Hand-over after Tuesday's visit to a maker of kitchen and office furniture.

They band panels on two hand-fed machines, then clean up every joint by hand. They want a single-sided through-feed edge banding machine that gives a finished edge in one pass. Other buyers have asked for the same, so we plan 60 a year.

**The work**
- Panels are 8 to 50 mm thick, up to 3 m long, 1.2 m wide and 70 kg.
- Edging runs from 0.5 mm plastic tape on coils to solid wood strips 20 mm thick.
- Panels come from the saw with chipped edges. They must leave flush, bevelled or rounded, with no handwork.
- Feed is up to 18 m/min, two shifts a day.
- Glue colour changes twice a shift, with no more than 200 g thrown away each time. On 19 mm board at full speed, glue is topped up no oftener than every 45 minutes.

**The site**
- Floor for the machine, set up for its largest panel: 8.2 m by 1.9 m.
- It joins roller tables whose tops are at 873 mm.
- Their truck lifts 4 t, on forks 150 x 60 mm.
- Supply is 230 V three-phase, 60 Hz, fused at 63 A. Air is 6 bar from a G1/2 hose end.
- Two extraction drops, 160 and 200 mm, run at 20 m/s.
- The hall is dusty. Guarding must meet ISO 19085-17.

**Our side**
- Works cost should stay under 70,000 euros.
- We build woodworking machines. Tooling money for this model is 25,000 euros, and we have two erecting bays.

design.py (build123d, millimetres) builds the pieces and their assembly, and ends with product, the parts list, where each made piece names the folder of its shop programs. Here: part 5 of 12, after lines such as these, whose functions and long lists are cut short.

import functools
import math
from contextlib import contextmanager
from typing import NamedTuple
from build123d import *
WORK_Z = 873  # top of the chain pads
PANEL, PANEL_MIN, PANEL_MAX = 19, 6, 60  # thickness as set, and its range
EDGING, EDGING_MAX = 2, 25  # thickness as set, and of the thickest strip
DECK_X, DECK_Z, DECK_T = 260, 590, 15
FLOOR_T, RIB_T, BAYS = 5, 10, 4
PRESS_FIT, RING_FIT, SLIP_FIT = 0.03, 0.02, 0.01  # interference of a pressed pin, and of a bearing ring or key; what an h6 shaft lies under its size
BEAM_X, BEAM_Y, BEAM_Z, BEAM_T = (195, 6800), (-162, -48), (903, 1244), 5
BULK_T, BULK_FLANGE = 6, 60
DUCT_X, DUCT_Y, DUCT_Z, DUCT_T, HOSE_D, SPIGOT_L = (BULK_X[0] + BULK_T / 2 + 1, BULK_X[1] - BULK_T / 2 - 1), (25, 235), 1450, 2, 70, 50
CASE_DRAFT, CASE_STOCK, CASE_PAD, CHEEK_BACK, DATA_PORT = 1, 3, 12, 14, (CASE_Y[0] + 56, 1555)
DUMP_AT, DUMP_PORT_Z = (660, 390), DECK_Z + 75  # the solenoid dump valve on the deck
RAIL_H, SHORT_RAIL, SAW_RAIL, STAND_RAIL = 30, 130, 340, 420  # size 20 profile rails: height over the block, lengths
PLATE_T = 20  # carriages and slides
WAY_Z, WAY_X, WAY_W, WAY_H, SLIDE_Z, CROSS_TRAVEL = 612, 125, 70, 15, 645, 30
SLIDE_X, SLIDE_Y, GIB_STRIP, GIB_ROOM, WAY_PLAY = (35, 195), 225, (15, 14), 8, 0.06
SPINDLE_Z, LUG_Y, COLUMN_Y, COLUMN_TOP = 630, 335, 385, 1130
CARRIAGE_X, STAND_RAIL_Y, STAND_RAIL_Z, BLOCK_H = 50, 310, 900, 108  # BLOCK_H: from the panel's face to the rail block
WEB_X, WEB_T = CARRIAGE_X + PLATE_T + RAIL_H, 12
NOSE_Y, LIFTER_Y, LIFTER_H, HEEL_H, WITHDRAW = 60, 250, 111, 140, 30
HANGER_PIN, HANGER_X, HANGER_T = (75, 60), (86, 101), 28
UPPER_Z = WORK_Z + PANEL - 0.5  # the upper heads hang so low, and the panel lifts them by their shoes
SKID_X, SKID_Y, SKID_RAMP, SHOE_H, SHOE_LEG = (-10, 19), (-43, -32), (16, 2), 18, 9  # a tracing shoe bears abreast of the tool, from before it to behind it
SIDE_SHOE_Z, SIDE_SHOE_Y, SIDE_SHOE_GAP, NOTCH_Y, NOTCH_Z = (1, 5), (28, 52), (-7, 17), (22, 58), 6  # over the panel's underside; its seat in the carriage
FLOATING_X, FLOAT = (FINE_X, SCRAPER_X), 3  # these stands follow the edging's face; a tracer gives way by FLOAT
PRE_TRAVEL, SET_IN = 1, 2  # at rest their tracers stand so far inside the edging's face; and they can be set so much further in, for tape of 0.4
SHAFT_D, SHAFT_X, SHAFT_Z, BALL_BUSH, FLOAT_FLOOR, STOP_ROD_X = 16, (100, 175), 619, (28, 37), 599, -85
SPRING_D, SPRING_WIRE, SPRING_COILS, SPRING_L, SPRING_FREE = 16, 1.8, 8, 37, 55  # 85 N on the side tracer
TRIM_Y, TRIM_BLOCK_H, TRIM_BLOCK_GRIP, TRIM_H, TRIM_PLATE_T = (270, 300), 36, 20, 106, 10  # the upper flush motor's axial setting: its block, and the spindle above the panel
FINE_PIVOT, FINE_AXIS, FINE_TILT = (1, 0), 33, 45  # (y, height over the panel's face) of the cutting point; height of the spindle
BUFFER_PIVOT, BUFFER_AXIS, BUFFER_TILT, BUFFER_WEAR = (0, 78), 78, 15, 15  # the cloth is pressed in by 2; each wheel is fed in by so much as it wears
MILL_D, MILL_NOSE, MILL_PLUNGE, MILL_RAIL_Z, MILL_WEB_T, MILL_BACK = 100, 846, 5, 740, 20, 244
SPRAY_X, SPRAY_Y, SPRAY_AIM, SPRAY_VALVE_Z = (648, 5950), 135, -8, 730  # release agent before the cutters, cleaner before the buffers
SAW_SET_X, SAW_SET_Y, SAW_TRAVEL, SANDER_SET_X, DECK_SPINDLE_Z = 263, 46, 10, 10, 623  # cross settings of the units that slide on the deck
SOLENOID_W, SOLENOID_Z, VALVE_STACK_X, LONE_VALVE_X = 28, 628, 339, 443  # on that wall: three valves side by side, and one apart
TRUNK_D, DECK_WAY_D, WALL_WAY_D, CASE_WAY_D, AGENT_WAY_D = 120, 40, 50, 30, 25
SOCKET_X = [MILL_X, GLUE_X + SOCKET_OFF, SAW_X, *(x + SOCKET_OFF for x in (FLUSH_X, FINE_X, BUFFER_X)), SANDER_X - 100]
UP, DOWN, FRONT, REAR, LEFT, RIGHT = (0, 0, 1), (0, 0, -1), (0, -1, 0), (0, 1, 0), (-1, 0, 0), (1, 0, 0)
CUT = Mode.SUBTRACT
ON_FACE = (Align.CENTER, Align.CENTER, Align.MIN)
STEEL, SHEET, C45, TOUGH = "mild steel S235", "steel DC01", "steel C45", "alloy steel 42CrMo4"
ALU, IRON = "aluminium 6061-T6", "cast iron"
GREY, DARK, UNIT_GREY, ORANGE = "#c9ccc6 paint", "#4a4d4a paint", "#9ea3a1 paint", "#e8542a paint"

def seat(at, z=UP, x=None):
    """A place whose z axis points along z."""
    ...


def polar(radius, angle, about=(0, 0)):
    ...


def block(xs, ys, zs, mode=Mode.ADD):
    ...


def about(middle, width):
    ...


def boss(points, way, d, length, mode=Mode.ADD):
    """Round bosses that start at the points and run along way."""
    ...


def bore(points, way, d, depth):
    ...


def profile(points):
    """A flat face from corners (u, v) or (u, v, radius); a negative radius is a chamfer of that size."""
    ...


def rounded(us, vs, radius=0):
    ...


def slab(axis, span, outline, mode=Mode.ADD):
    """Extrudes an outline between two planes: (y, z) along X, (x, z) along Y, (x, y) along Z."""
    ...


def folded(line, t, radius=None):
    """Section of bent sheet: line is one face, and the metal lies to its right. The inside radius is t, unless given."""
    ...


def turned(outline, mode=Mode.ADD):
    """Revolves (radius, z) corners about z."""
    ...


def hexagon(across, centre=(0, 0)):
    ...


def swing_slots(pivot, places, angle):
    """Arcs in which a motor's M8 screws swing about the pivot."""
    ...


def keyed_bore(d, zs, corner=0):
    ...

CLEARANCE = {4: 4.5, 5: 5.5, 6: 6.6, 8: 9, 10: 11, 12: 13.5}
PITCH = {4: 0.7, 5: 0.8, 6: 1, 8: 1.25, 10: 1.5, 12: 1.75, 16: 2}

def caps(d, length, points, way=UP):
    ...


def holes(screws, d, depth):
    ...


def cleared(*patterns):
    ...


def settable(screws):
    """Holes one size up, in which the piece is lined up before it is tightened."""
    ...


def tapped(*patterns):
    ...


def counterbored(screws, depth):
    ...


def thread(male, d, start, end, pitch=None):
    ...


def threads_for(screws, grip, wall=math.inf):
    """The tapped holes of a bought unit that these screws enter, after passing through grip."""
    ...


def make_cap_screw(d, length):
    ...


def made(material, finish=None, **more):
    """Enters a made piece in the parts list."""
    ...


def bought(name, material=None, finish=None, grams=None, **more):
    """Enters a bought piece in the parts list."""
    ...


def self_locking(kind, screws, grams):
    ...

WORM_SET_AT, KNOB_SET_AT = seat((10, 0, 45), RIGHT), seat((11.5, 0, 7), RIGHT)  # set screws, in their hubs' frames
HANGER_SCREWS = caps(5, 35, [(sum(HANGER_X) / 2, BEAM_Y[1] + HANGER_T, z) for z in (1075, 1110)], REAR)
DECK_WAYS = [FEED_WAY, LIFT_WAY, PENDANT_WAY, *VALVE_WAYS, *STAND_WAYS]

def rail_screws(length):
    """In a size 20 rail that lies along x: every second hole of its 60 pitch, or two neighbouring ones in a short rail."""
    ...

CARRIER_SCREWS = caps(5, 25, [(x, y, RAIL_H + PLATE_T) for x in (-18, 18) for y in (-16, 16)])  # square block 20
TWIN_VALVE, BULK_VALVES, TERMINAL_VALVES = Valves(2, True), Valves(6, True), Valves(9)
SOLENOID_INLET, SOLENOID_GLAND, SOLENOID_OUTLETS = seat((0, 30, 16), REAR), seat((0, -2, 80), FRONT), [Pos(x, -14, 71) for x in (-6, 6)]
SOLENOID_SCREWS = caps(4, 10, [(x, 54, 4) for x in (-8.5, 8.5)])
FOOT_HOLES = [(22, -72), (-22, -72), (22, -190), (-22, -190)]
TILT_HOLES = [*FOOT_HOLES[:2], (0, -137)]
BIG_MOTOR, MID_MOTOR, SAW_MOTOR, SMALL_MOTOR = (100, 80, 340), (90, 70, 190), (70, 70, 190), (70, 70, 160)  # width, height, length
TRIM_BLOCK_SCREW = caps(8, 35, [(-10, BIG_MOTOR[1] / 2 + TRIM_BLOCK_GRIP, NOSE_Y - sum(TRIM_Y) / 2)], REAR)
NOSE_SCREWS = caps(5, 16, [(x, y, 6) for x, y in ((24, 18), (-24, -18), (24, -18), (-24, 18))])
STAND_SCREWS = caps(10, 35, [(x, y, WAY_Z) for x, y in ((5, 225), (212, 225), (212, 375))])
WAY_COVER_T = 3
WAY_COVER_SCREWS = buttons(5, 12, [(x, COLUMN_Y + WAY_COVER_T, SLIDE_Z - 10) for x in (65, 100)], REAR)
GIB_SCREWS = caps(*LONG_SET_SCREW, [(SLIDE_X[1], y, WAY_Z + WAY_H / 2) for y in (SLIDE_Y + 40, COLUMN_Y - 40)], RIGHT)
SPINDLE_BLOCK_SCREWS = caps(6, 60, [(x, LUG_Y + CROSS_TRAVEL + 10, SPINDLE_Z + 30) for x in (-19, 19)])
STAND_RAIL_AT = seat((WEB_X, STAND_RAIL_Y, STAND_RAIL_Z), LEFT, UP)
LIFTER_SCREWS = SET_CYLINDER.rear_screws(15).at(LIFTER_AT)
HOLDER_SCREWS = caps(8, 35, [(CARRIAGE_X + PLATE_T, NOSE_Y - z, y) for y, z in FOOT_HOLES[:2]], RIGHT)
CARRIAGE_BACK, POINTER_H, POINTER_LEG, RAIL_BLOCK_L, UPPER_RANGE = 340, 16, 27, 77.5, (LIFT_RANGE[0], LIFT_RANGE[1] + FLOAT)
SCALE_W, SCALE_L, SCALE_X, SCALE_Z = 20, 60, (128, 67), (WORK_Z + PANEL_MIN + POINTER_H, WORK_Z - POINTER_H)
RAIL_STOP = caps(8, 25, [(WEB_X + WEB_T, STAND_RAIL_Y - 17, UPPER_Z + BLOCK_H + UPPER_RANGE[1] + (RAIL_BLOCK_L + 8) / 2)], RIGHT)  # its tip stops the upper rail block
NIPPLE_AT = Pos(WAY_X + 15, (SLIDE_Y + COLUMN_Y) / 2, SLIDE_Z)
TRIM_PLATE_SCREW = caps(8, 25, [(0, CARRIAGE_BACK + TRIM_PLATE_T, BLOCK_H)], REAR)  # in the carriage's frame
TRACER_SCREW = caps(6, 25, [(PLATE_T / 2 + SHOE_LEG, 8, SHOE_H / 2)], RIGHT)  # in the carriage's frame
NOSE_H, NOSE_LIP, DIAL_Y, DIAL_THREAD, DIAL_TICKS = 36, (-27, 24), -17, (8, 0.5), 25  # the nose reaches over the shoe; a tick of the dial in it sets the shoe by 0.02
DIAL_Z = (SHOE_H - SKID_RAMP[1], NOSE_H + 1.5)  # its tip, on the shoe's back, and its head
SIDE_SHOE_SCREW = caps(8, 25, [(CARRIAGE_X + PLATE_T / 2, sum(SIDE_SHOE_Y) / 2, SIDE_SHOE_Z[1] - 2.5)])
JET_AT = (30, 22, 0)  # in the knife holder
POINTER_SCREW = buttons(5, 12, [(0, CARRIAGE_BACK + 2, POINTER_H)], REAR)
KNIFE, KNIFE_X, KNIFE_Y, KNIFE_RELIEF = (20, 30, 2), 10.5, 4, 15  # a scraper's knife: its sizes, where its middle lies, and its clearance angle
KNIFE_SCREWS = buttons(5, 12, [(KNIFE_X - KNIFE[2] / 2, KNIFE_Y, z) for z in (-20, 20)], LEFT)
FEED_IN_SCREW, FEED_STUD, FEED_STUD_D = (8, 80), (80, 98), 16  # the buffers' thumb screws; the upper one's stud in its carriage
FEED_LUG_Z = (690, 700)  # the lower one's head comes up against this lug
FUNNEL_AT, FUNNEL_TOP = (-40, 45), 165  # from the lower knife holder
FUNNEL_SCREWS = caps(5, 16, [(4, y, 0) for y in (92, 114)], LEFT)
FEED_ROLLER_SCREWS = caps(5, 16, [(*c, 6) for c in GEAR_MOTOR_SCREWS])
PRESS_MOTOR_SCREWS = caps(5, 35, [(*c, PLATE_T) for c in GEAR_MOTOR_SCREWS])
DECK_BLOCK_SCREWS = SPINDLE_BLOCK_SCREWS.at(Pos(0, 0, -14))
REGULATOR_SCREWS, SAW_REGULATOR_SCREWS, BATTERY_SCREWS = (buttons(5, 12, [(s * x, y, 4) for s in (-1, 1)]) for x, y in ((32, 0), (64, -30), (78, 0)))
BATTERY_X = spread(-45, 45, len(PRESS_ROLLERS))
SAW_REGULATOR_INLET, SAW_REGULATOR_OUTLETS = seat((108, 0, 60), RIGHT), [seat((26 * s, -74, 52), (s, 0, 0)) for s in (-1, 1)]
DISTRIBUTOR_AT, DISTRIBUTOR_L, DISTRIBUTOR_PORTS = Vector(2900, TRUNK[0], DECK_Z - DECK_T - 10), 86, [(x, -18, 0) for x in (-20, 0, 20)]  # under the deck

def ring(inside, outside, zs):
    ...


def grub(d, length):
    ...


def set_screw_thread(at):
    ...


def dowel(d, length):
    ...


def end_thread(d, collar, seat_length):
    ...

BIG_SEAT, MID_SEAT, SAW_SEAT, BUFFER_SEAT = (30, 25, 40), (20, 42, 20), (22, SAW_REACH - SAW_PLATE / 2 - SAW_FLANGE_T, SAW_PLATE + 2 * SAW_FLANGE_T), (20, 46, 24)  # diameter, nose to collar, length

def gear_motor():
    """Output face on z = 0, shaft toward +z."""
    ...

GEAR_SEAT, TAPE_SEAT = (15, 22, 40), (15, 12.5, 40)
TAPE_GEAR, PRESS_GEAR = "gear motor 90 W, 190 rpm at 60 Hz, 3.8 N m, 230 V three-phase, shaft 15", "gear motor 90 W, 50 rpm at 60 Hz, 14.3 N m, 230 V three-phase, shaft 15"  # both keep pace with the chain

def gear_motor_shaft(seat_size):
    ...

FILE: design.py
@bought(TAPE_GEAR, "aluminium and steel", "#d8d8d4 paint", 3600, threads=threads_for(FEED_ROLLER_SCREWS, 6))
def make_tape_motor():
    return gear_motor()


@bought(TAPE_GEAR, "steel", "steel", 300, threads=end_thread(*TAPE_SEAT))
def make_tape_motor_shaft():
    return gear_motor_shaft(TAPE_SEAT)


@bought(PRESS_GEAR, "aluminium and steel", "#d8d8d4 paint", 3800, threads=threads_for(PRESS_MOTOR_SCREWS, PLATE_T))
def make_roller_motor():
    return gear_motor()


@bought(PRESS_GEAR, "steel", "steel", 300, threads=end_thread(*GEAR_SEAT))
def make_roller_motor_shaft():
    return gear_motor_shaft(GEAR_SEAT)


@functools.cache
def push_in(d):
    """A tube fitting with its release collar, from its mouth down."""
    with BuildPart() as fitting:
        turned([(0, 0), (d / 2, 0), (d / 2, -1.5), (d / 2 - 1.5, -1.5), (d / 2 - 1.5, -3), (d / 2, -3), (d / 2, -13), (0, -13)])
    return fitting.part


def valve_row(valves):
    with BuildPart() as bank:
        block(about(0, valves.width), about(0, 60), (0, 28))
        for side in (-1, 1):
            boss([valves.inlet(side).position], (-side, 0, 0), 14, 10)  # push-in 8
        boss([valves.gland.position], FRONT, 14, 12)
        for k, x in enumerate(valves.places):
            slab("Z", (28, 72), rounded(about(x, 18), (-30, 14), 2))
            boss(valves.outlets(k), DOWN, 11, 12)  # push-in 6
            slab("Y", (14, 44), rounded(about(x, 20), (33, 63), 3))  # coil
            slab("Z", (63, 86), rounded(about(x, 16), (17, 41), 2))  # its plug
            boss([(x, 29, 86)], UP, 5, 1.5)
            boss([(x, 44, 48)], REAR, 15, 4)  # coil nut
            boss([(x, 44, 48)], REAR, 6, 17)  # pilot silencer
            if valves.regulated:
                slab("Y", (-42, -30), rounded(about(x, 18), (28, 46), 2))
                boss([(x, -42, 37)], FRONT, 14, 14)
        cleared(valves.screws)
    return bank.part


@bought("5/2 solenoid valve G1/8, 24 V, on a stacking sub-base with regulator 0.5 to 6 bar and two captive screws M4", "aluminium", "#3a3d3a plastic", 290,
        threads=[thread(True, SOLENOID_SCREWS.d, s.position - (0, 0, s.position.Z), s.position - (0, 0, SOLENOID_SCREWS.length)) for s in SOLENOID_SCREWS.seats])
def make_solenoid_valve():
    coil, axis, plug = (12, 42), 44, (60, 90)
    with BuildPart() as valve:  # sub-bases that stand side by side share one supply; drawn in one with its screws
        slab("Z", (0, 4), rounded(about(0, SOLENOID_W), (0, 60), 3))
        slab("X", about(0, SOLENOID_W), [(-18, 0), (18, 0), (18, 28, -1), (-18, 28, -1)])  # sub-base
        boss([(0, -18, 14)], FRONT, 10, 6)  # the regulator's screw
        slab("Y", (-22, coil[0]), rounded(about(0, 24), about(axis, 32), 2))  # spool housing
        slab("Y", coil, rounded(about(0, 22), about(axis, 29), 4))
        for d, high in ((18, 3), (14, 6), (7, 20), (5, 24)):  # coil nut, and the pilot's silencer
            boss([(0, coil[1], axis)], REAR, d, high)
        slab("Y", (coil[1] + 6, coil[1] + 9), hexagon(8, (0, axis)))
        slab("Z", (axis, plug[0]), rounded(about(0, 18), (coil[0] + 3, coil[1] - 3), 2))  # the plug's gasket
        slab("X", about(0, 21), [(coil[0] + 1, plug[0]), (coil[1] - 1, plug[0]), (coil[1] - 1, plug[1], 3), (coil[0] + 1, plug[1], 1)])
        boss([(0, sum(coil) / 2, plug[1])], UP, 6, 1.5)  # its screw
        block(about(0, 6), about(sum(coil) / 2, 1), (plug[1] + 0.5, plug[1] + 2), CUT)
        boss([SOLENOID_GLAND.position], REAR, 11, 16)
        slab("Y", (3, 9), hexagon(13, (0, SOLENOID_GLAND.position.Z)))
        for port, d in ((SOLENOID_INLET, 13), *((outlet, 10) for outlet in SOLENOID_OUTLETS)):  # push-in fittings 8 and 6
            add(port * push_in(d))
        add([s * make_cap_screw(SOLENOID_SCREWS.d, SOLENOID_SCREWS.length) for s in SOLENOID_SCREWS.seats])
    return valve.part


@bought("valve bank, 6 x 5/2 solenoid valve G1/8, 24 V, each on a regulator plate 0.5 to 6 bar", "aluminium", "#2c2e2c plastic", 1750)
def make_long_valve_bank():
    return valve_row(BULK_VALVES)


@bought("push-in air distributor, inlet 12, four outlets 8, with mounting stud M10", "aluminium and brass", "aluminium", 110, threads=[thread(True, 10, (0, 0, 10), (0, 0, 22))])
def make_air_distributor():
    with BuildPart() as body:  # about the main's axis
        slab("X", about(0, DISTRIBUTOR_L - 16), rounded(about(0, 20), about(0, 20), 2))
        boss([(-DISTRIBUTOR_L / 2, 0, 0)], RIGHT, 17, DISTRIBUTOR_L)
        boss(DISTRIBUTOR_PORTS, REAR, 13, 10)
        boss([(0, 0, 10)], UP, 10, 12)
        for d, depth in ((12, DISTRIBUTOR_L - 16), (8, DISTRIBUTOR_L)):
            bore([(-DISTRIBUTOR_L / 2, 0, 0)], RIGHT, d, depth)
        bore(DISTRIBUTOR_PORTS, REAR, 8, 18)
    return body.part


@bought("valve bank, 9 x 5/2 solenoid valve G1/8, 24 V", "aluminium", "#2c2e2c plastic", 1950)
def make_valve_terminal():
    return valve_row(TERMINAL_VALVES)


@bought("valve bank, 2 x 5/2 solenoid valve G1/8, 24 V, each on a regulator plate 0.5 to 6 bar", "aluminium", "#2c2e2c plastic", 690)
def make_twin_valve():
    return valve_row(TWIN_VALVE)

@bought("spray head with two fine nozzles and solenoid valve 24 V, on a stem with stud M10", "aluminium and brass", "aluminium", 620, threads=[thread(True, 10, (0, 0, DECK_Z), (0, 0, DECK_Z - 12))])
def make_spray_head():
    reach, arms = SPRAY_Y - SPRAY_AIM, (WORK_Z - 40, WORK_Z + PANEL_MAX + 32)
    with BuildPart() as head:  # wets the panel's faces beside its edge
        turned([(0, DECK_Z - 12), (5, DECK_Z - 12), (5, DECK_Z), (8, DECK_Z), (8, arms[1] + 12, -1), (0, arms[1] + 12)])
        slab("Z", (DECK_Z, DECK_Z + 8), hexagon(19))
        slab("Z", about(SPRAY_VALVE_Z, 60), rounded(about(0, 30), about(0, 30), 3))
        for z, way in zip(arms, (UP, DOWN)):
            boss([(0, 0, z)], FRONT, 10, reach)
            boss([Vector(0, -reach, z) - Vector(way) * 7], way, 13, 25)
    return head.part


@bought("soft-start and dump valve G1/2, solenoid 24 V, exhausts when off, with silencer, on a foot with stud M10", "aluminium", "aluminium", 780, threads=[thread(True, 10, (0, 0, DECK_Z), (0, 0, DECK_Z - 12))])
def make_solenoid_dump_valve():
    z = DUMP_PORT_Z
    with BuildPart() as valve:
        turned([(0, DECK_Z - 12), (5, DECK_Z - 12), (5, DECK_Z), (20, DECK_Z), (20, DECK_Z + 6), (12, DECK_Z + 10), (12, z), (0, z)])
        slab("Z", about(z, 80), rounded(about(0, 62), about(0, 62), 5))
        boss([(0, -45, z)], REAR, 22, 90)  # push-in fittings 12
        boss([(31, 0, z - 20)], RIGHT, 24, 45)  # silencer
        slab("Z", (z + 40, z + 78), rounded(about(0, 22), about(0, 30), 2))  # coil
    return valve.part


REGULATOR = "pressure regulator G1/4 with gauge, 0.5 to 8 bar"


@bought(REGULATOR, "zinc", "aluminium", 380)
def make_regulator():
    with BuildPart() as regulator:
        slab("Z", (0, 4), rounded(about(0, 78), about(0, 42), 4))
        slab("Z", (4, 34), rounded(about(0, 42), about(0, 42), 5))
        boss([(0, 21, 22)], REAR, 36, 16)  # gauge
        boss([(0, 0, 34)], UP, 20, 15)
        cleared(REGULATOR_SCREWS)
    return regulator.part


@bought(REGULATOR, "POM", "#2a8cc0 plastic", 15)
def make_regulator_knob():
    with BuildPart() as knob:
        turned([(10, 34), (16, 34), (15, 58, 3), (0, 58), (0, 49), (10, 49)])
    return knob.part


@bought("three pressure regulators G1/4 with gauges on one bracket, 0.5 to 8 bar", "zinc", "aluminium", 1200)
def make_regulator_battery():
    with BuildPart() as battery:  # inlets below, outlets above
        slab("Z", (0, 4), rounded(about(0, 170), about(0, 42), 4))
        for x in BATTERY_X:
            slab("Z", (4, 34), rounded(about(x, 42), about(0, 76), 5))
            boss([(x, 19, 34)], UP, 36, 14)  # gauge
            bore([(x, 19, 48)], DOWN, 31, 2)
            boss([(x, -19, 34)], UP, 30, 24)  # knob
        cleared(BATTERY_SCREWS)
    return battery.part


@bought("pilot regulator G1/2 with gauge 40, 0.2 to 8 bar", "aluminium", "#8c8e8a paint", 1500)
def make_saw_regulator():
    side, seam, face, ports, (_, tee_y, tee_z) = 112, 30, 40, SAW_REGULATOR_INLET.position.Z, SAW_REGULATOR_OUTLETS[0].position
    gauge, dial, exhaust = (99, -78), 62, (-57, 26)
    with BuildPart() as regulator:  # y points up
        slab("Z", (0, 4), rounded(about(0, 146), (-52, -16), 4))
        for zs, across in (((4, seam), side), ((seam, seam + 1), side - 3), ((seam + 1, face), side)):  # pilot cover, diaphragm, and the body's flange
            slab("Z", zs, rounded(about(0, across), about(0, across), 14))
        add([Pos(x, y, face - 3) * make_cap_screw(8, 25) for x in about(0, 86) for y in about(0, 86)])
        turned([(0, face), (47, face), (44, face + 6, 2), (33, face + 7, 4), (28, 72), (31, 74), (31, 83, 2), (25, 83, 1), (24, 76), (12, 76), (12, 81, 2), (5, 81), (5, 83, 1), (0, 83)])  # body and valve cap
        boss([(-58, 0, ports)], RIGHT, 32, 116)  # the ports' bosses, on a web
        block(about(0, 104), about(0, 14), (face, ports))
        boss([(-61, 0, ports)], RIGHT, 27, 124)
        for xs, across in (((-70, -61), 22), ((63, 76), 27), ((80, 96), 22)):  # plug, reducer and inlet fitting
            slab("X", xs, hexagon(across, (0, ports)))
        boss([(76, 0, ports)], RIGHT, 19, 4)
        add(SAW_REGULATOR_INLET * push_in(17))
        slab("Y", (20, 37), rounded(about(0, 34), (50, 72), 5))  # pilot port
        slab("Y", (33, 37), rounded(about(0, 26), (54, 68), 3), CUT)
        boss([(0, 0, tee_z)], FRONT, 30, -tee_y - 11)  # outlet, with a tee
        slab("Y", (tee_y - 9, tee_y + 12), hexagon(22, (0, tee_z)))
        boss([(-14, tee_y, tee_z)], RIGHT, 16, 28)
        add([outlet * push_in(14) for outlet in SAW_REGULATOR_OUTLETS])
        slab("Z", (8, face - 2), rounded((-58, -22), (-72, -44), 3))  # exhaust, with its silencer
        slab("X", (-68, -58), hexagon(19, exhaust))
        with Locations(seat((-68, *exhaust), LEFT)):
            Cone(9, 7.5, 36, align=ON_FACE)
        boss([(side / 2 - 6, -44, 20)], RIGHT, 10, gauge[0] - side / 2)  # pipe and elbow to the gauge
        slab("X", (70, 78), hexagon(14, (-44, 20)))
        slab("Z", (13, 36), rounded(about(gauge[0], 14), (gauge[1] - 7, -37), 3))
        boss([(*gauge, 36)], UP, 44, dial - 33)
        bore([(*gauge, dial)], UP, 39, 3)
        for a in range(-45, 226, 30):  # its ticks and pointer
            with Locations(Pos(*polar(15, a, gauge), dial) * Rot(0, 0, a)):
                Box(5, 1, 1, mode=CUT)
        slab("Z", (dial, dial + 1.5), [polar(r, a, gauge) for r, a in ((12, 60), (2.5, 150), (6, 240), (2.5, 330))])
        cleared(SAW_REGULATOR_SCREWS)
    return regulator.part


@bought(f"{len(SOCKET_X)} panel sockets M32 with plugs, 7 poles, 400 V", "PA6", "black plastic", 110 * len(SOCKET_X), threads=[thread(True, 32, (x, 0, 0), (x, 0, -20), 1.5) for x in SOCKET_X])
def make_unit_socket_row():
    with BuildPart() as socket:
        turned([(0, -20), (16, -20), (16, 0), (22, 0), (22, 30, 3), (16, 34), (15, 75), (0, 75)])
    return device_row((socket.part, SOCKET_X))


def grommet(hole, panel):
    """The panel lies under z = 0."""
    r, lip = hole / 2, 2
    with BuildPart() as ring_:
        turned([(r - 4, lip + 1, 1), (r + lip, lip + 1, 1), (r + lip, 0), (r, 0), (r, -panel), (r + lip - 0.5, -panel), (r - 1, -panel - 4), (r - 4, -panel - 4, 1)])
    return ring_.part


def rubber_grommet(hole, panel):
    return bought(f"rubber grommet for a {hole} mm hole, {panel} mm panel", "rubber", "black rubber", round(hole * (panel + 8) / 70))


def membrane_entry(hole, panel):
    with BuildPart() as entry:  # each line is pushed through the membrane, which closes round it
        add(grommet(hole, panel))
        boss([(0, 0, 0)], UP, hole - 4, 1.5)
    return entry.part


def sealed_entry(hole, panel, lines, count=1):
    name = f"membrane grommet IP65 for {lines} cables or tubes, for a {hole} mm hole, {panel} mm panel" + f", set of {count}" * (count > 1)
    return bought(name, "rubber", "black rubber", count * round(hole * (panel + 8) / 70 + hole ** 2 / 800))


@sealed_entry(DECK_WAY_D, DECK_T, 12, len(DECK_WAYS))
def make_deck_grommet_set():
    entry = membrane_entry(DECK_WAY_D, DECK_T)
    with BuildPart() as entries:  # like grommets, drawn as one piece
        add([Pos(*way) * entry for way in DECK_WAYS])
    return entries.part


@rubber_grommet(AGENT_WAY_D, RIB_T)
def make_agent_grommet():
    return grommet(AGENT_WAY_D, RIB_T)


@sealed_entry(TRUNK_D, RIB_T, 48)
def make_rib_grommet():
    return membrane_entry(TRUNK_D, RIB_T)


@rubber_grommet(WALL_WAY_D, BULK_T)
def make_wall_grommet():
    return grommet(WALL_WAY_D, BULK_T)


@rubber_grommet(CASE_WAY_D, CASE_PAD + 1)
def make_pendant_grommet():
    return grommet(CASE_WAY_D, CASE_PAD + 1)


# ================================================================ Tool stands: trimmers, scrapers, buffer
def dovetail(play, gib=0):
    """The way's section; gib widens it on the outfeed side."""
    top, high = WAY_W / 2 + play, WAY_H + play
    root = top - WAY_H / math.tan(math.radians(60))
    top += play / math.tan(math.radians(60))
    return [(WAY_X - root, WAY_Z), (WAY_X + root + gib, WAY_Z), (WAY_X + top + gib, WAY_Z + high), (WAY_X - top, WAY_Z + high)]


@made(IRON, UNIT_GREY)
def make_stand_base():
    ys = (210, 390)
    with BuildPart() as base:
        slab("Z", (DECK_Z, WAY_Z), rounded((-28, 225), ys, 5))
        slab("Y", (ys[0], COLUMN_Y - 1), dovetail(0))
        slab("Z", (WAY_Z + WAY_H, WAY_Z + WAY_H + 6), rounded(about(WAY_X, 30), (ys[0], SLIDE_Y)))  # stops the slide
        cleared(STAND_SCREWS)
        tapped(SPINDLE_BLOCK_SCREWS)
    return base.part


@made(STEEL, UNIT_GREY)
def make_cross_slide():
    with BuildPart() as slide:
        near, far = SLIDE_X
        slab("Z", (WAY_Z, SLIDE_Z), [(near, SLIDE_Y), (far, SLIDE_Y), (far, COLUMN_Y), (near, COLUMN_Y), (near, LUG_Y, 9), (-20, LUG_Y), (-20, LUG_Y - 40), (near, LUG_Y - 40, 9)])
        slab("Y", (SLIDE_Y, COLUMN_Y), dovetail(WAY_PLAY, GIB_ROOM), CUT)
        tapped(GIB_SCREWS, WAY_COVER_SCREWS)
        bore([(0, LUG_Y, SPINDLE_Z)], FRONT, 12, 40)  # tapped M12
        counterbored(LIFTER_SCREWS, 20)
        bore([NIPPLE_AT.position], DOWN, 6, SLIDE_Z - WAY_Z)  # tapped M6, and open to the way
    return slide.part


@made(STEEL, UNIT_GREY)
def make_way_cover():
    with BuildPart() as cover:  # closes the rear of the flush trimmer's way against its chips
        slab("Y", (COLUMN_Y, COLUMN_Y + WAY_COVER_T), rounded(SLIDE_X, (WAY_Z + 0.5, SLIDE_Z - 1), 3))
        cleared(WAY_COVER_SCREWS)
    return cover.part


@bought("grease nipple M6, DIN 71412 A, straight", "zinc steel", "zinc steel", 3.1, threads=[thread(True, 6, (0, 0, -5.5), (0, 0, 0))])
def make_grease_nipple():
    with BuildPart() as nipple:
        turned([(0, -5.5), (3, -5.5, -0.6), (3, 3), (2.45, 4.4), (2.45, 5.8), (3.25, 6.8), (3.25, 7.9), (1.6, 10.5), (0, 10.5)])
        slab("Z", (0, 3), [polar(7 / math.sqrt(3), a) for a in range(30, 360, 60)])
        bore([(0, 0, -5.5)], UP, 2.5, 8.5)
    return nipple.part


@made("bronze CuSn12", "bronze")
def make_gib():
    root, top = (Vector(*corner) for corner in dovetail(0)[1:3])
    low, high = (root + (top - root) * (z / WAY_H) + Vector(0.02, 0) for z in about(WAY_H / 2, GIB_STRIP[1]))
    thick = GIB_STRIP[0] - (high - low).X
    with BuildPart() as gib:  # two screws set it against the way, and hold it by their tips
        slab("Y", (SLIDE_Y + 5, COLUMN_Y - 5), [(p.X + off, p.Y) for p, off in ((low, 0), (low, thick), (high, thick), (high, 0))])
        bore([s.position for s in GIB_SCREWS.seats], LEFT, GIB_SCREWS.d + 0.2, GIB_SCREWS.length)
    return gib.part


@self_locking("set screw", GIB_SCREWS, 6)
def make_long_set_screw():
    return grub(GIB_SCREWS.d, GIB_SCREWS.length)


# A floating stand has two shafts in place of the dovetail. The spindle sets the yoke; the saddle straddles it with FLOAT
# of play, and a spring in the yoke holds the saddle toward the panel, until the side tracer pushes it back.
FLOAT_ROOM_Y, SHAFT_WALL = (SLIDE_Y - PRE_TRAVEL - SET_IN - 1, COLUMN_Y + CROSS_TRAVEL + FLOAT + 1), 16
FLOAT_ROOM = rounded((SLIDE_X[0] - 3, SLIDE_X[1] + 3), FLOAT_ROOM_Y, 11)
SHAFT_Y = (FLOAT_ROOM_Y[0] - SHAFT_WALL, FLOAT_ROOM_Y[1] + SHAFT_WALL)
YOKE_Y, YOKE_TOP, YOKE_BORE = (LUG_Y - 40, LUG_Y), SLIDE_Z - 11, SHAFT_D + 0.05
SPRING_AT = seat((sum(SHAFT_X) / 2, YOKE_Y[0] - FLOAT, SHAFT_Z), REAR)
STOP_ROD_AT, STOP_LUG_Y = seat((STOP_ROD_X, LUG_Y + CROSS_TRAVEL, WAY_Z + 11), REAR), (370, 390)


@made(ALU, UNIT_GREY)
def make_float_base():
    ear, top = STOP_ROD_X - 15, YOKE_TOP + 2
    with BuildPart() as base:
        slab("Z", (DECK_Z, WAY_Z), [(-28, SHAFT_Y[0], 5), (225, SHAFT_Y[0], 5), (225, SHAFT_Y[1], 5), (22, SHAFT_Y[1], 5), (22, STOP_LUG_Y[1], 9), (ear, STOP_LUG_Y[1]), (ear, 350, 5), (-28, 350, 9)])
        for ys in zip(SHAFT_Y, FLOAT_ROOM_Y):
            block((SHAFT_X[0] - 20, SHAFT_X[1] + 20), ys, (WAY_Z, top))
        slab("Z", (FLOAT_FLOOR, WAY_Z), FLOAT_ROOM, CUT)
        block(about(0, 30), (YOKE_Y[0] - 18, YOKE_Y[0] - PRE_TRAVEL - SET_IN), (WAY_Z, WAY_Z + 8))  # stops the yoke
        block(about(STOP_ROD_X, 30), STOP_LUG_Y, (WAY_Z, top))
        bore([STOP_ROD_AT.position], REAR, 12, 30)  # tapped M12
        bore([(x, SHAFT_Y[0], SHAFT_Z) for x in SHAFT_X], REAR, SHAFT_D - PRESS_FIT, SHAFT_Y[1] - SHAFT_Y[0])
        cleared(STAND_SCREWS)
        tapped(SPINDLE_BLOCK_SCREWS)
    return base.part


SHAFT_CHAMFER, PULLER_THREAD = 1, (8, 20)


@made(C45, "ground steel")
def make_float_shaft():
    r, length = SHAFT_D / 2, SHAFT_Y[1] - SHAFT_Y[0]
    with BuildPart() as shaft:
        turned([(0, 0), (r, 0, -SHAFT_CHAMFER), (r, length, -SHAFT_CHAMFER), (0, length)])
        bore([(0, 0, 0)], UP, *PULLER_THREAD)  # tapped
    return shaft.part


@made(STEEL, UNIT_GREY)
def make_float_saddle():
    low = FLOAT_FLOOR + 1
    with BuildPart() as saddle:
        slab("Z", (low, SLIDE_Z), rounded(SLIDE_X, (SLIDE_Y, COLUMN_Y), 8))
        block(SLIDE_X, (YOKE_Y[0] - FLOAT, YOKE_Y[1]), (low, YOKE_TOP + 1), CUT)
        bore([(x, SLIDE_Y, SHAFT_Z) for x in SHAFT_X], REAR, SHAFT_D + 2, COLUMN_Y - SLIDE_Y)
        for y, way in ((SLIDE_Y, REAR), (COLUMN_Y, FRONT)):  # housing seats of the ball bushes 16 x 28 x 37
            bore([(x, y, SHAFT_Z) for x in SHAFT_X], way, BALL_BUSH[0] - RING_FIT, BALL_BUSH[1])
        counterbored(LIFTER_SCREWS, 30)
    return saddle.part


@bought("linear ball bush 16 x 28 x 37, standard, 774 N", "bearing steel", "ground steel", 69)
def make_ball_bush():
    d, length = BALL_BUSH
    with BuildPart() as bush:
        turned([(SHAFT_D / 2 + 0.02, 0), (d / 2, 0, -0.5), (d / 2, length, -0.5), (SHAFT_D / 2 + 0.02, length)])
        for z in about(length / 2, 24.9):  # ring grooves
            turned(rounded((d / 2 - 0.5, d), about(z, 1.6)), CUT)
    return bush.part


@made(IRON, "blackened steel")
def make_setting_yoke():
    low, arm, end = FLOAT_FLOOR + 5, WAY_Z + 1, SHAFT_X[1] + 16
    with BuildPart() as yoke:
        slab("Y", YOKE_Y, [(STOP_ROD_X - 12, arm, 3), (45, arm, 10), (60, low, 10), (end, low, 3), (end, YOKE_TOP, 3), (28, YOKE_TOP, 10), (14, SLIDE_Z, 5), (-14, SLIDE_Z, 5), (-28, YOKE_TOP, 10), (STOP_ROD_X - 12, YOKE_TOP, 3)])
        bore([(x, YOKE_Y[0], SHAFT_Z) for x in SHAFT_X], REAR, YOKE_BORE, 40)  # bored to the ground shaft
        bore([(0, YOKE_Y[0], SPINDLE_Z)], REAR, 12, 40)  # tapped M12
        bore([SPRING_AT.position], REAR, SPRING_D + 1, SPRING_L)
    return yoke.part


@made("spring steel", "blackened steel")
def make_float_spring():
    return ring(SPRING_D - 2 * SPRING_WIRE, SPRING_D, (0, SPRING_L))


def adjusting_rod(thread_d, thread_l, d, length):
    """From its tip: thread, relief, and a shank with a hexagon socket."""
    r, neck = thread_d / 2, thread_d / 2 - 0.7 * PITCH[thread_d]
    with BuildPart() as rod:
        turned([(0, 0), (r, 0, -1.2), (r, thread_l), (neck, thread_l), (neck, thread_l + 4), (d / 2, thread_l + 4), (d / 2, length, -1), (0, length)])
        slab("Z", (length - ROD_SOCKET, length), hexagon(ROD_SOCKET), CUT)
        bore([(0, 0, length)], DOWN, ROD_SOCKET + 0.2, ROD_SOCKET + 3)
    return rod.part


STOP_ROD, TRIM_SPINDLE = (12, 44, 20, 170), (10, 54, 16, 115)  # thread and its length, shank, whole length
ROD_SOCKET = 8


@made(C45, "zinc steel", threads=[thread(True, STOP_ROD[0], (0, 0, 0), (0, 0, STOP_ROD[1]))])
def make_stop_rod():
    return adjusting_rod(*STOP_ROD)  # the yoke's rear stop, set for the thickest edging in use


@made(C45, "zinc steel", threads=[thread(True, TRIM_SPINDLE[0], (0, 0, 0), (0, 0, TRIM_SPINDLE[1]))])
def make_trim_spindle():
    return adjusting_rod(*TRIM_SPINDLE)  # lines the upper cutter up with the lower, before its motor's screws are tightened


@made(ALU, "aluminium")
def make_trim_plate():
    x = -CARRIAGE_X - PLATE_T / 2
    with BuildPart() as plate:  # in the carriage's frame
        slab("Y", (CARRIAGE_BACK, CARRIAGE_BACK + TRIM_PLATE_T), rounded((x - 12, PLATE_T / 2), about(BLOCK_H, 26), 2))
        bore([(x, CARRIAGE_BACK, TRIM_H)], REAR, TRIM_SPINDLE[0], TRIM_PLATE_T)  # tapped
        cleared(TRIM_PLATE_SCREW)
    return plate.part


@made(ALU, "aluminium")
def make_trim_block():
    with BuildPart() as bar:  # in the motor's frame
        block(about(0, BIG_MOTOR[0] - 10), (BIG_MOTOR[1] / 2, BIG_MOTOR[1] / 2 + TRIM_BLOCK_H), [NOSE_Y - y for y in TRIM_Y])
        counterbored(TRIM_BLOCK_SCREW, TRIM_BLOCK_H)
    return bar.part


@made(STEEL, UNIT_GREY)
def make_column_web():
    with BuildPart() as web:
        slab("X", (WEB_X, WEB_X + WEB_T), [(230, SLIDE_Z), (COLUMN_Y - 10, SLIDE_Z), (COLUMN_Y - 10, COLUMN_TOP), (275, COLUMN_TOP, 8)])
        tapped(rail_screws(STAND_RAIL).at(STAND_RAIL_AT), RAIL_STOP)
    return web.part


@made(STEEL, UNIT_GREY)
def make_column_back():
    ys = (COLUMN_Y - 10, COLUMN_Y)
    with BuildPart() as back:
        slab("Y", ys, [(55, SLIDE_Z), (187, SLIDE_Z), (215, 750, 40), (235, COLUMN_TOP, 8), (55, COLUMN_TOP, 8)])
        slab("Y", ys, rounded((79, 117), (735, 997), 19), CUT)  # shows the carriages
        slab("Y", ys, [(158, 780, 3), (186, 780, 3), (209, 1105, 18), (169, 1105, 18)], CUT)  # the motors' cables are tied along its edge
    return back.part


@made(ALU, "#2c2c2c paint")
def make_height_scale():
    with BuildPart() as scale_:  # a tick every 2, from the lowest
        slab("Z", (0, 1), rounded(about(0, SCALE_W), (-5, SCALE_L + 5), 2))
        for y in range(0, SCALE_L + 1, 2):
            block((-8, -2 if y % 10 else 8), about(y, 0.4), (0.8, 1), CUT)
    return scale_.part


SPINDLE_BLOCK_Y, COUNTER_PIN_Z = (LUG_Y + CROSS_TRAVEL, LUG_Y + CROSS_TRAVEL + 20), SPINDLE_Z + 22
COLLAR_D, COLLAR_T = 22, 5


def spindle_saddle(foot, screws):
    """It straddles the spindle between its collars."""
    with BuildPart() as bearing:
        block(about(0, 54), SPINDLE_BLOCK_Y, (foot, SPINDLE_Z + 30))
        for d, deep in ((14, 20), (COLLAR_D + 1, COLLAR_T)):
            slab("Y", (SPINDLE_BLOCK_Y[0], SPINDLE_BLOCK_Y[0] + deep), rounded(about(0, d), (foot - d, SPINDLE_Z + d / 2), d / 2), CUT)
        bore([(0, SPINDLE_BLOCK_Y[1], COUNTER_PIN_Z)], FRONT, 6, 8)
        counterbored(screws, 14)
    return bearing.part


@made(ALU, "aluminium")
def make_spindle_block():
    return spindle_saddle(WAY_Z, SPINDLE_BLOCK_SCREWS)


@made(ALU, "aluminium")
def make_deck_block():
    return spindle_saddle(SPINDLE_Z - (DECK_SPINDLE_Z - DECK_Z), DECK_BLOCK_SCREWS)


KNOB_Y, HEXAGON_Y = 500, 424
SETTING_THREAD = [thread(True, 12, (0, 0, LUG_Y - 42), (0, 0, SPINDLE_BLOCK_Y[0] - 4))]


def collared_spindle(grip_y):
    front, rear = SPINDLE_BLOCK_Y
    with BuildPart() as spindle:  # z is the machine's y
        r, collar, first, second = 6.98, COLLAR_D / 2, (front + 0.05, front + COLLAR_T - 0.05), (rear + 0.05, rear + 6)
        turned([(0, LUG_Y - 42), (6, LUG_Y - 42, -1.2), (6, front - 4), (4.8, front - 4), (4.8, first[0]), (collar, first[0]), (collar, first[1]), (r, first[1]),
                (r, second[0]), (collar, second[0]), (collar, second[1]), (r, second[1]), (r, grip_y + 25, -1), (0, grip_y + 25)])
        block((6.5, 7), about(0, 14), (grip_y, grip_y + 14), CUT)  # flat for the set screw
    return spindle.part


@made(C45, threads=SETTING_THREAD)
def make_setting_spindle():
    return collared_spindle(KNOB_Y)


@made(C45, threads=SETTING_THREAD)
def make_short_spindle():
    return collared_spindle(HEXAGON_Y)


COUNTER = "position counter 48 x 67 with hand knob 58 or hexagon 19 on its hollow shaft 14, 1.75 a turn"
COUNTER_L = 38


@bought(COUNTER, "PA6", "#e8542a plastic", 100)
def make_position_counter():
    front, rear = SPINDLE_BLOCK_Y[1], SPINDLE_BLOCK_Y[1] + COUNTER_L
    with BuildPart() as counter:
        slab("X", about(0, 48), [(front, WAY_Z + 0.5), (rear, WAY_Z + 0.5, 3), (rear, SPINDLE_Z + 35), (front + 24, SPINDLE_Z + 50), (front, SPINDLE_Z + 50, 3)])
        bore([(0, front, SPINDLE_Z)], REAR, 22.4, 6.1)
        bore([(0, front, SPINDLE_Z)], REAR, 17.1, COUNTER_L)
        boss([(0, front, COUNTER_PIN_Z)], FRONT, 5.9, 6)  # takes the torque
        with Locations(seat((0, (front + 24 + rear) / 2, SPINDLE_Z + 42.5), (0, 15, rear - front - 24), RIGHT)):  # digits' window, in the slope
            Box(36, 11, 3, mode=CUT)
    return counter.part


def counter_sleeve(grip_y, *grip):
    """The counter's hollow shaft, which ends in these corners; a grip that stands far out has a neck."""
    hub = SPINDLE_BLOCK_Y[1] + COUNTER_L + 0.05 - grip_y
    neck = [(11, hub), (11, hub + 14), (8, hub + 17), (8, 0), (12, 0)] if hub < -17 else [(12, hub)]
    turned([(7, hub - 31), (8.5, hub - 31), (8.5, hub), *neck, (12, 14), *grip, (7, 25)])
    bore([KNOB_SET_AT.position + (1, 0, 0)], LEFT, 5, 8)


@bought(COUNTER, "bakelite and steel", "black plastic", 150, threads=set_screw_thread(KNOB_SET_AT))
def make_setting_knob():
    with BuildPart() as knob:
        counter_sleeve(KNOB_Y, (29, 16, 3), (29, 40, 5), (0, 40), (0, 25))
    return knob.part


@bought(COUNTER, "steel", "steel", 90, threads=set_screw_thread(KNOB_SET_AT))
def make_setting_hexagon():
    with BuildPart() as sleeve:
        counter_sleeve(HEXAGON_Y, (9, 14), (9, 25))
        slab("Z", (14, 25), hexagon(19))
        bore([(0, 0, 14)], UP, 14, 11)
    return sleeve.part


def carriage(pivot=None, axis_h=0, tilt=0, nose=True):
    """x through the plate about its middle, z away from the panel's face. A buffer's has no nose, and stands back by its wheel's wear."""
    xs = about(0, PLATE_T)
    (near, far), low, (lip, under) = NOTCH_Y, SKID_RAMP[1], NOSE_LIP
    edge = 0 if nose else BUFFER_WEAR
    rod_seat = LIFTER_H + edge
    front = [(40, NOSE_H, 4), (lip, NOSE_H, 2), (lip, under, 2), (-5, under, 4), (-5, low), (near - 4, low), (near, NOTCH_Z, 4), (far, NOTCH_Z, 4), (far, 0)] if nose else [(40, edge)]
    quadrant = [(218, rod_seat, 6), (205, 150), (168, 180, 8), (90, 180, 8), (40, 145, 8)] if tilt else [(110, rod_seat, 8), (40, 85, 8)]
    with BuildPart() as plate:
        slab("X", xs, [*front, (CARRIAGE_BACK, edge, 5), (CARRIAGE_BACK, HEEL_H, 5), (282, HEEL_H, 5), (282, rod_seat, 4), *quadrant])
        for slot in swing_slots(pivot, [(NOSE_Y - z, axis_h + y) for y, z in TILT_HOLES[::2]], tilt) if tilt else []:
            slab("X", xs, slot, CUT)
        if not tilt:
            bore([(xs[0], NOSE_Y - z, BIG_MOTOR[1] / 2 + y) for y, z in FOOT_HOLES], RIGHT, CLEARANCE[8], PLATE_T)
        cleared(CARRIER_SCREWS.at(seat((xs[1] + RAIL_H, STAND_RAIL_Y, BLOCK_H), LEFT, UP)))
        bore([(0, LIFTER_Y, rod_seat)], DOWN, 10, 20)  # tapped for the cylinder's rod
        if nose:
            bore([(xs[0], *HANGER_PIN)], RIGHT, 12 - PRESS_FIT, PLATE_T)
            holes(TRACER_SCREW, TRACER_SCREW.d, SHOE_LEG + PLATE_T)  # tapped through, for a lower carriage is turned over
            bore([(0, DIAL_Y, NOSE_H)], DOWN, DIAL_THREAD[0], NOSE_H - under)  # tapped M8 x 0.5
            bore([(0, sum(SIDE_SHOE_Y) / 2, 0)], UP, SIDE_SHOE_SCREW.d, 27)  # tapped
            tapped(POINTER_SCREW, *[TRIM_PLATE_SCREW] * (not tilt))
        else:
            bore([(xs[0], *FEED_STUD)], RIGHT, FEED_STUD_D, PLATE_T)
            bore([(0, STAND_RAIL_Y, HEEL_H)], DOWN, FEED_IN_SCREW[0], 46)  # tapped
    return plate.part


@made(ALU, "aluminium")
def make_tool_carriage():
    return carriage()


@made(ALU, "aluminium")
def make_tilting_carriage():
    return carriage(FINE_PIVOT, FINE_AXIS, FINE_TILT)


@made(ALU, "aluminium")
def make_buffer_carriage():
    return carriage(BUFFER_PIVOT, BUFFER_AXIS, BUFFER_TILT, False)


FEED_STUD_X, FEED_STUD_FIT = (CARRIAGE_X + 1, HANGER_X[1] + 3), 0.05


@made(C45, "blackened steel")
def make_feed_stud():
    r, length = (FEED_STUD_D + FEED_STUD_FIT) / 2, FEED_STUD_X[1] - FEED_STUD_X[0]
    with BuildPart() as stud:  # pressed into the upper buffer's carriage, which stands on the hanger by the thumb screw through it
        turned([(0, 0), (r, 0, -1), (r, length, -1), (0, length)])
        bore([(r, 0, sum(HANGER_X) / 2 - FEED_STUD_X[0])], LEFT, FEED_IN_SCREW[0], 2 * r)  # tapped
    return stud.part


@made(STEEL, UNIT_GREY)
def make_feed_lug():
    x, (near, far), back = CARRIAGE_X + PLATE_T / 2, about(STAND_RAIL_Y, 11), COLUMN_Y - 10
    with BuildPart() as lug:  # on the buffer's column
        slab("Z", FEED_LUG_Z, [(x - 13, near - 10, 3), (x + 19, near - 10, 3), (x + 19, back), (x - 5, back), (x - 13, far + 12), (x - 13, far), (x + 5.5, far, 5.5), (x + 5.5, near, 5.5), (x - 13, near)])
    return lug.part


@self_locking("knurled thumb screw", caps(*FEED_IN_SCREW, []), 58)
def make_feed_in_screw():
    d, length = FEED_IN_SCREW
    with BuildPart() as screw:
        turned([(0, -length), (d / 2, -length, -1), (d / 2, 0), (12.5, 0, -0.8), (12.5, 7, -0.8), (0, 7)])
    return screw.part


@bought(f"fine setting screw M8 x 0.5, self-locking, with a knurled dial of {DIAL_TICKS} ticks", "stainless steel 303", "stainless steel", 36, threads=[thread(True, DIAL_THREAD[0], (0, 0, DIAL_Z[0]), (0, 0, DIAL_Z[1]), DIAL_THREAD[1])])
def make_tracer_dial():
    r, (tip, head) = DIAL_THREAD[0] / 2, DIAL_Z
    with BuildPart() as dial:  # z as in the carriage
        turned([(0, tip), (r, tip, -1), (r, head), (11, head), (11, head + 10, -0.8), (0, head + 10)])
        with Locations((0, 0, head)), PolarLocations(11, DIAL_TICKS):
            Box(0.5, 0.4, 4, align=ON_FACE, mode=CUT)
    return dial.part


def pointer(tip_x):
    """From the carriage's rear edge through the column's slot, and over its scale."""
    leg, y = POINTER_LEG, COLUMN_Y + 4
    with BuildPart() as strip:
        slab("Z", about(0, 14), folded([(-8, CARRIAGE_BACK + 2), (leg - 2, CARRIAGE_BACK + 2), (leg - 2, y), (tip_x - CARRIAGE_X - PLATE_T / 2, y)], 2))
        cleared(POINTER_SCREW.at(Pos(0, 0, -POINTER_H)))
    return strip.part


@made(SHEET, "zinc steel")
def make_upper_pointer():
    return pointer(SCALE_X[0] + SCALE_W / 2)


@made(SHEET, "zinc steel")
def make_lower_pointer():
    return pointer(SCALE_X[1] - SCALE_W / 2)


@bought("ISO2338 12x50")
def make_hanger_pin():
    return dowel(12, 50)


@made(STEEL, UNIT_GREY)
def make_hanger():
    rest, y = UPPER_Z + HANGER_PIN[1] - 6, BEAM_Y[1]
    front, rear = 45, 62  # the leg clears a buffing wheel that is set fully back
    with BuildPart() as hook:  # the upper carriage rests on it and rises with the beam
        slab("X", HANGER_X, [(y, 1040), (front, 1040, 6), (front, rest - 20, 6), (118, rest - 20, 4), (118, rest), (rear, rest, 4), (rear, 1062, 6), (y + HANGER_T, 1062, 4), (y + HANGER_T, 1122), (y, 1122)])
        settable(HANGER_SCREWS)
    return hook.part


@made(C45, "chrome")
def make_tracing_shoe():
    (first, last), (front, rear), (long, rise), side = SKID_X, SKID_Y, SKID_RAMP, CARRIAGE_X + PLATE_T
    tip, end = first - long, side + SHOE_LEG
    with BuildPart() as shoe:  # z about its middle, for either face may trace; the dial sets it for height along the carriage's nose, and its screw then clamps it
        slab("Z", about(0, SHOE_H), [(tip, front), (end, front), (end, 18), (side, 18), (side, -11, 4), (side - 9, -11, 4), (side - 9, -5), (CARRIAGE_X + 1, -5), (CARRIAGE_X + 1, rear, 7), (tip, rear)])
        for s in (-1, 1):
            face, back = s * SHOE_H / 2, s * (SHOE_H / 2 - rise)
            slab("Y", (front, 18), [(tip, back), (first, face), (tip, face)], CUT)
            slab("Y", (front, 18), [(last, face), (last + long, back), (end, back), (end, face)], CUT)
        bore([(side, TRACER_SCREW.seats[0].position.Y, 0)], RIGHT, 7.5, SHOE_LEG)
    return shoe.part


@made(C45, "chrome")
def make_side_tracer():
    (before, behind), (near, far), side = SIDE_SHOE_GAP, SIDE_SHOE_Y, CARRIAGE_X + PLATE_T
    tip, heel = before - 23, behind + 15
    with BuildPart() as shoe:  # a fork that bears on the edging's face just before and behind the tools
        slab("Z", SIDE_SHOE_Z, [(tip, EDGING + 4, 2), (before - 9, EDGING, 20), (before, EDGING, 1), (before, near, 7), (behind, near, 7), (behind, EDGING + 1.5), (behind + 5, EDGING, 10), (heel, EDGING, 2),
                                (heel, near, 7), (side + 6, near), (side + 6, far), (tip, far, 20)])
        block((CARRIAGE_X + 1, side + 6), SIDE_SHOE_Y, (-NOTCH_Z, SIDE_SHOE_Z[0]))
        block((side, side + 6), SIDE_SHOE_Y, (-NOTCH_Z - 5, 0))  # lies against the carriage, and keeps it from turning
        counterbored(SIDE_SHOE_SCREW, 3)
    return shoe.part


def cutter_teeth(d, knives, hand=1):
    """Each edge has 15 degrees of rake over its gullet and a relieved back; they cut counter-clockwise, or the other way with hand -1."""
    r, pitch = d / 2, 360 / knives
    return [(*polar(radius * r, 90 + hand * (pitch * (k + 0.5) + angle)), corner) for k in range(knives) for radius, angle, corner in ((1, 0, 0), (0.76, -5, 4), (0.8, 0.45 * pitch, 15), (0.93, pitch - 12, 0))]


def cutter_head(size, seat_size, hand=1):
    """The clamping face is sunk to the length of the shaft's seat."""
    (d, high, knives), (bore_d, _, seat_length) = size, seat_size
    with BuildPart() as head:  # the brazed tips are drawn as one with the body
        slab("Z", (0, high), cutter_teeth(d, knives, hand))
        keyed_bore(bore_d, (0, high), CUTTER_CORNER)
        if seat_length < high:
            turned([(0, seat_length), (CUTTER_WELL / 2, seat_length, CUTTER_CORNER), (CUTTER_WELL / 2, high), (0, high)], CUT)
    return head.part


FLUSH_CUTTER, FINE_CUTTER, JOINTING_CUTTER = (80, 40, 4), (70, 20, 4), (MILL_D, 64, 6)  # diameter, height, knives
CUTTER_WELL, CUTTER_CORNER = 44, 0.6  # takes the retaining screw's head


@bought("carbide-tipped flush trimming cutter 80 x 40, 4 knives, bore 30 with keyway, balanced for 15000 rpm", "steel", "steel", 790)
def make_flush_cutter():
    return cutter_head(FLUSH_CUTTER, BIG_SEAT)


FINE_BEVEL = (4, 5)  # into the tooth's back, and along the axis: its edge then stands at 45 degrees


def tooth_backs():
    """Heel and tip of each of the fine cutter's teeth."""
    corners = [Vector(x, y) for x, y, _ in cutter_teeth(FINE_CUTTER[0], FINE_CUTTER[2])]
    return list(zip(corners[3::4], corners[4::4] + corners[:1]))


@bought("carbide-tipped bevel trimming cutter 70 x 20, 4 knives, bore 20 with keyway, balanced for 18000 rpm", "steel", "steel", 330)
def make_fine_cutter():
    deep, wide = FINE_BEVEL
    with BuildPart() as head:  # cuts a bevel of 45 degrees less the motor's tilt; alike on both faces, for the lower one is turned over
        add(cutter_head(FINE_CUTTER, MID_SEAT))
        for heel, tip in tooth_backs():
            for face, s in ((0, 1), (FINE_CUTTER[1], -1)):
                extrude(seat(tip, tip - heel, Vector(UP).cross(tip - heel)) * profile([(0, face), (deep, face), (0, face + s * wide)]), amount=40, both=True, mode=CUT)
    return head.part


FLUSH_HOOD_RISE, BLOW_EYE = 45, (-62, 34, 29)  # slope of the upper spigot; on the lower one, the eye for the tube that blows the tracer clean


def hood_spigot(cutter_d, side, rise=0):
    """Where the spigot starts, in the motor's frame: it points to -x, or so many degrees away from the panel."""
    return Rot(0, 0, -side * rise) * seat((4 - cutter_d / 2, side * (45 - cutter_d / 2), 35), LEFT)

def chip_hood(cutter_d, side, rise=0, eye=False):
    """In the motor's frame; side is the way along y that leads away from the panel."""
    r, deep = cutter_d / 2 + 4, 68
    with BuildPart() as hood:
        boss([(0, 0, 0)], UP, 2 * r + 6, deep)
        with Locations(hood_spigot(cutter_d, side, rise)):
            Cylinder(HOSE_D / 2, 70, align=ON_FACE)
            Cylinder(HOSE_D / 2 - 3, 70, align=ON_FACE, mode=CUT)
        bore([(0, 0, 6)], UP, 2 * r, deep)
        bore([(0, 0, 0)], UP, 40, 6)
        block(about(0, 250), (-side * (cutter_d / 2 - 10), -side * 60), (0, 75), CUT)
        if eye:
            slab("Z", (29, 41), [(BLOW_EYE[0] + x, *rest) for x, *rest in ((-7, 28), (7, 28), (7, BLOW_EYE[1] + 7, 6), (-7, BLOW_EYE[1] + 7, 6))])
            bore([BLOW_EYE], UP, 6, 12)
        cleared(NOSE_SCREWS.only(*((0, 3) if side > 0 else (1, 2))))
    return hood.part


@made("PA12", "#3a3a38 plastic")
def make_upper_flush_hood():
    return chip_hood(80, 1, FLUSH_HOOD_RISE)


@made("PA12", "#3a3a38 plastic")
def make_lower_flush_hood():
    return chip_hood(80, -1, eye=True)


@made("PA12", "#3a3a38 plastic")
def make_upper_fine_hood():
    return chip_hood(70, 1)


@made("PA12", "#3a3a38 plastic")
def make_lower_fine_hood():
    return chip_hood(70, -1)


@made(ALU, "aluminium")
def make_knife_holder():
    with BuildPart() as holder:
        slab("Z", about(0, 62), [(10, -11), (30, -11), (30, 45, 12), (CARRIAGE_X, 70), (CARRIAGE_X, 155), (10, 155)])
        for s in (-1, 1):  # a pocket locates the knife by its heel and both sides
            slab("X", about(KNIFE_X, KNIFE[2]), rounded(about(KNIFE_Y, KNIFE[0] + 0.24), (s * (BIG_MOTOR[1] / 2 - KNIFE[1]), s * BIG_MOTOR[1] / 2), 2.5), CUT)
        tapped(HOLDER_SCREWS, KNIFE_SCREWS, FUNNEL_SCREWS)
        bore([JET_AT], LEFT, 6, 20)  # takes the tube that blows the shavings off the knife
    return holder.part


@made("PA12", "#3a3a38 plastic")
def make_shaving_funnel():
    x, low = FUNNEL_AT[0], -18
    with BuildPart() as funnel:  # its mouth faces both knives
        boss([(*FUNNEL_AT, low)], UP, HOSE_D, FUNNEL_TOP - low)
        slab("X", (x, 0), rounded((6, 50), (10, 112), 5))
        slab("Z", about(0, -2 * low), [(x, 50), (10, 50), (10, 126), (4, 126), (4, 80, 4), (x, 80)])
        bore([(*FUNNEL_AT, low + 3)], UP, HOSE_D - 6, FUNNEL_TOP - low)
        slab("X", (x, 0), rounded((9, 47), (13, 109), 2), CUT)
        block((SIDE_SHOE_GAP[0] - 24, 0), (0, SIDE_SHOE_Y[1] + 1), about(BIG_MOTOR[1] / 2 + sum(SIDE_SHOE_Z) / 2, 6), CUT)  # the side tracer reaches in here
        cleared(FUNNEL_SCREWS)
    return funnel.part


def scraper_knife(edge):
    """x through it, with the feed; z away from the panel's face. The edge lies in the leading face, and the land behind it is ground back.
    edge is its front half, and the rear half mirrors it, so that one knife serves over and under the panel."""
    (wide, high, t), back = KNIFE, math.tan(math.radians(KNIFE_RELIEF))
    (first, *_), (last, *_), low = edge[0], edge[-1], min(corner[1] for corner in edge)
    left, right = about(KNIFE_Y, wide)
    with BuildPart() as knife:
        slab("X", about(0, t), [(left, low), (right, low), (right, high, -2), (left, high, -2)])
        for s in (1, -1):
            waste = [(KNIFE_Y + s * (y - KNIFE_Y), *rest) for y, *rest in (*edge, (last, low - 5), (first, low - 5))]
            extrude(Plane.YZ.offset(-t / 2) * profile(waste), amount=2 * t, dir=(1, s * back, back), mode=CUT)
        bore([(-t / 2, KNIFE_Y, 20)], RIGHT, 5.2, t)
    return knife.part


RADIUS_EDGE, STRAIGHT_EDGE = [(-9, 1.3), (-2, 0.1), (2.1, 0.1, 2), (2.4, -2.6)], [(-9, 0), (KNIFE_Y, 0)]


@bought(f"carbide profile knife 20 x 30 x 2, two radii of 2, clearance {KNIFE_RELIEF} degrees", "tungsten carbide", "grey steel", 16)
def make_radius_knife():
    return scraper_knife(RADIUS_EDGE)
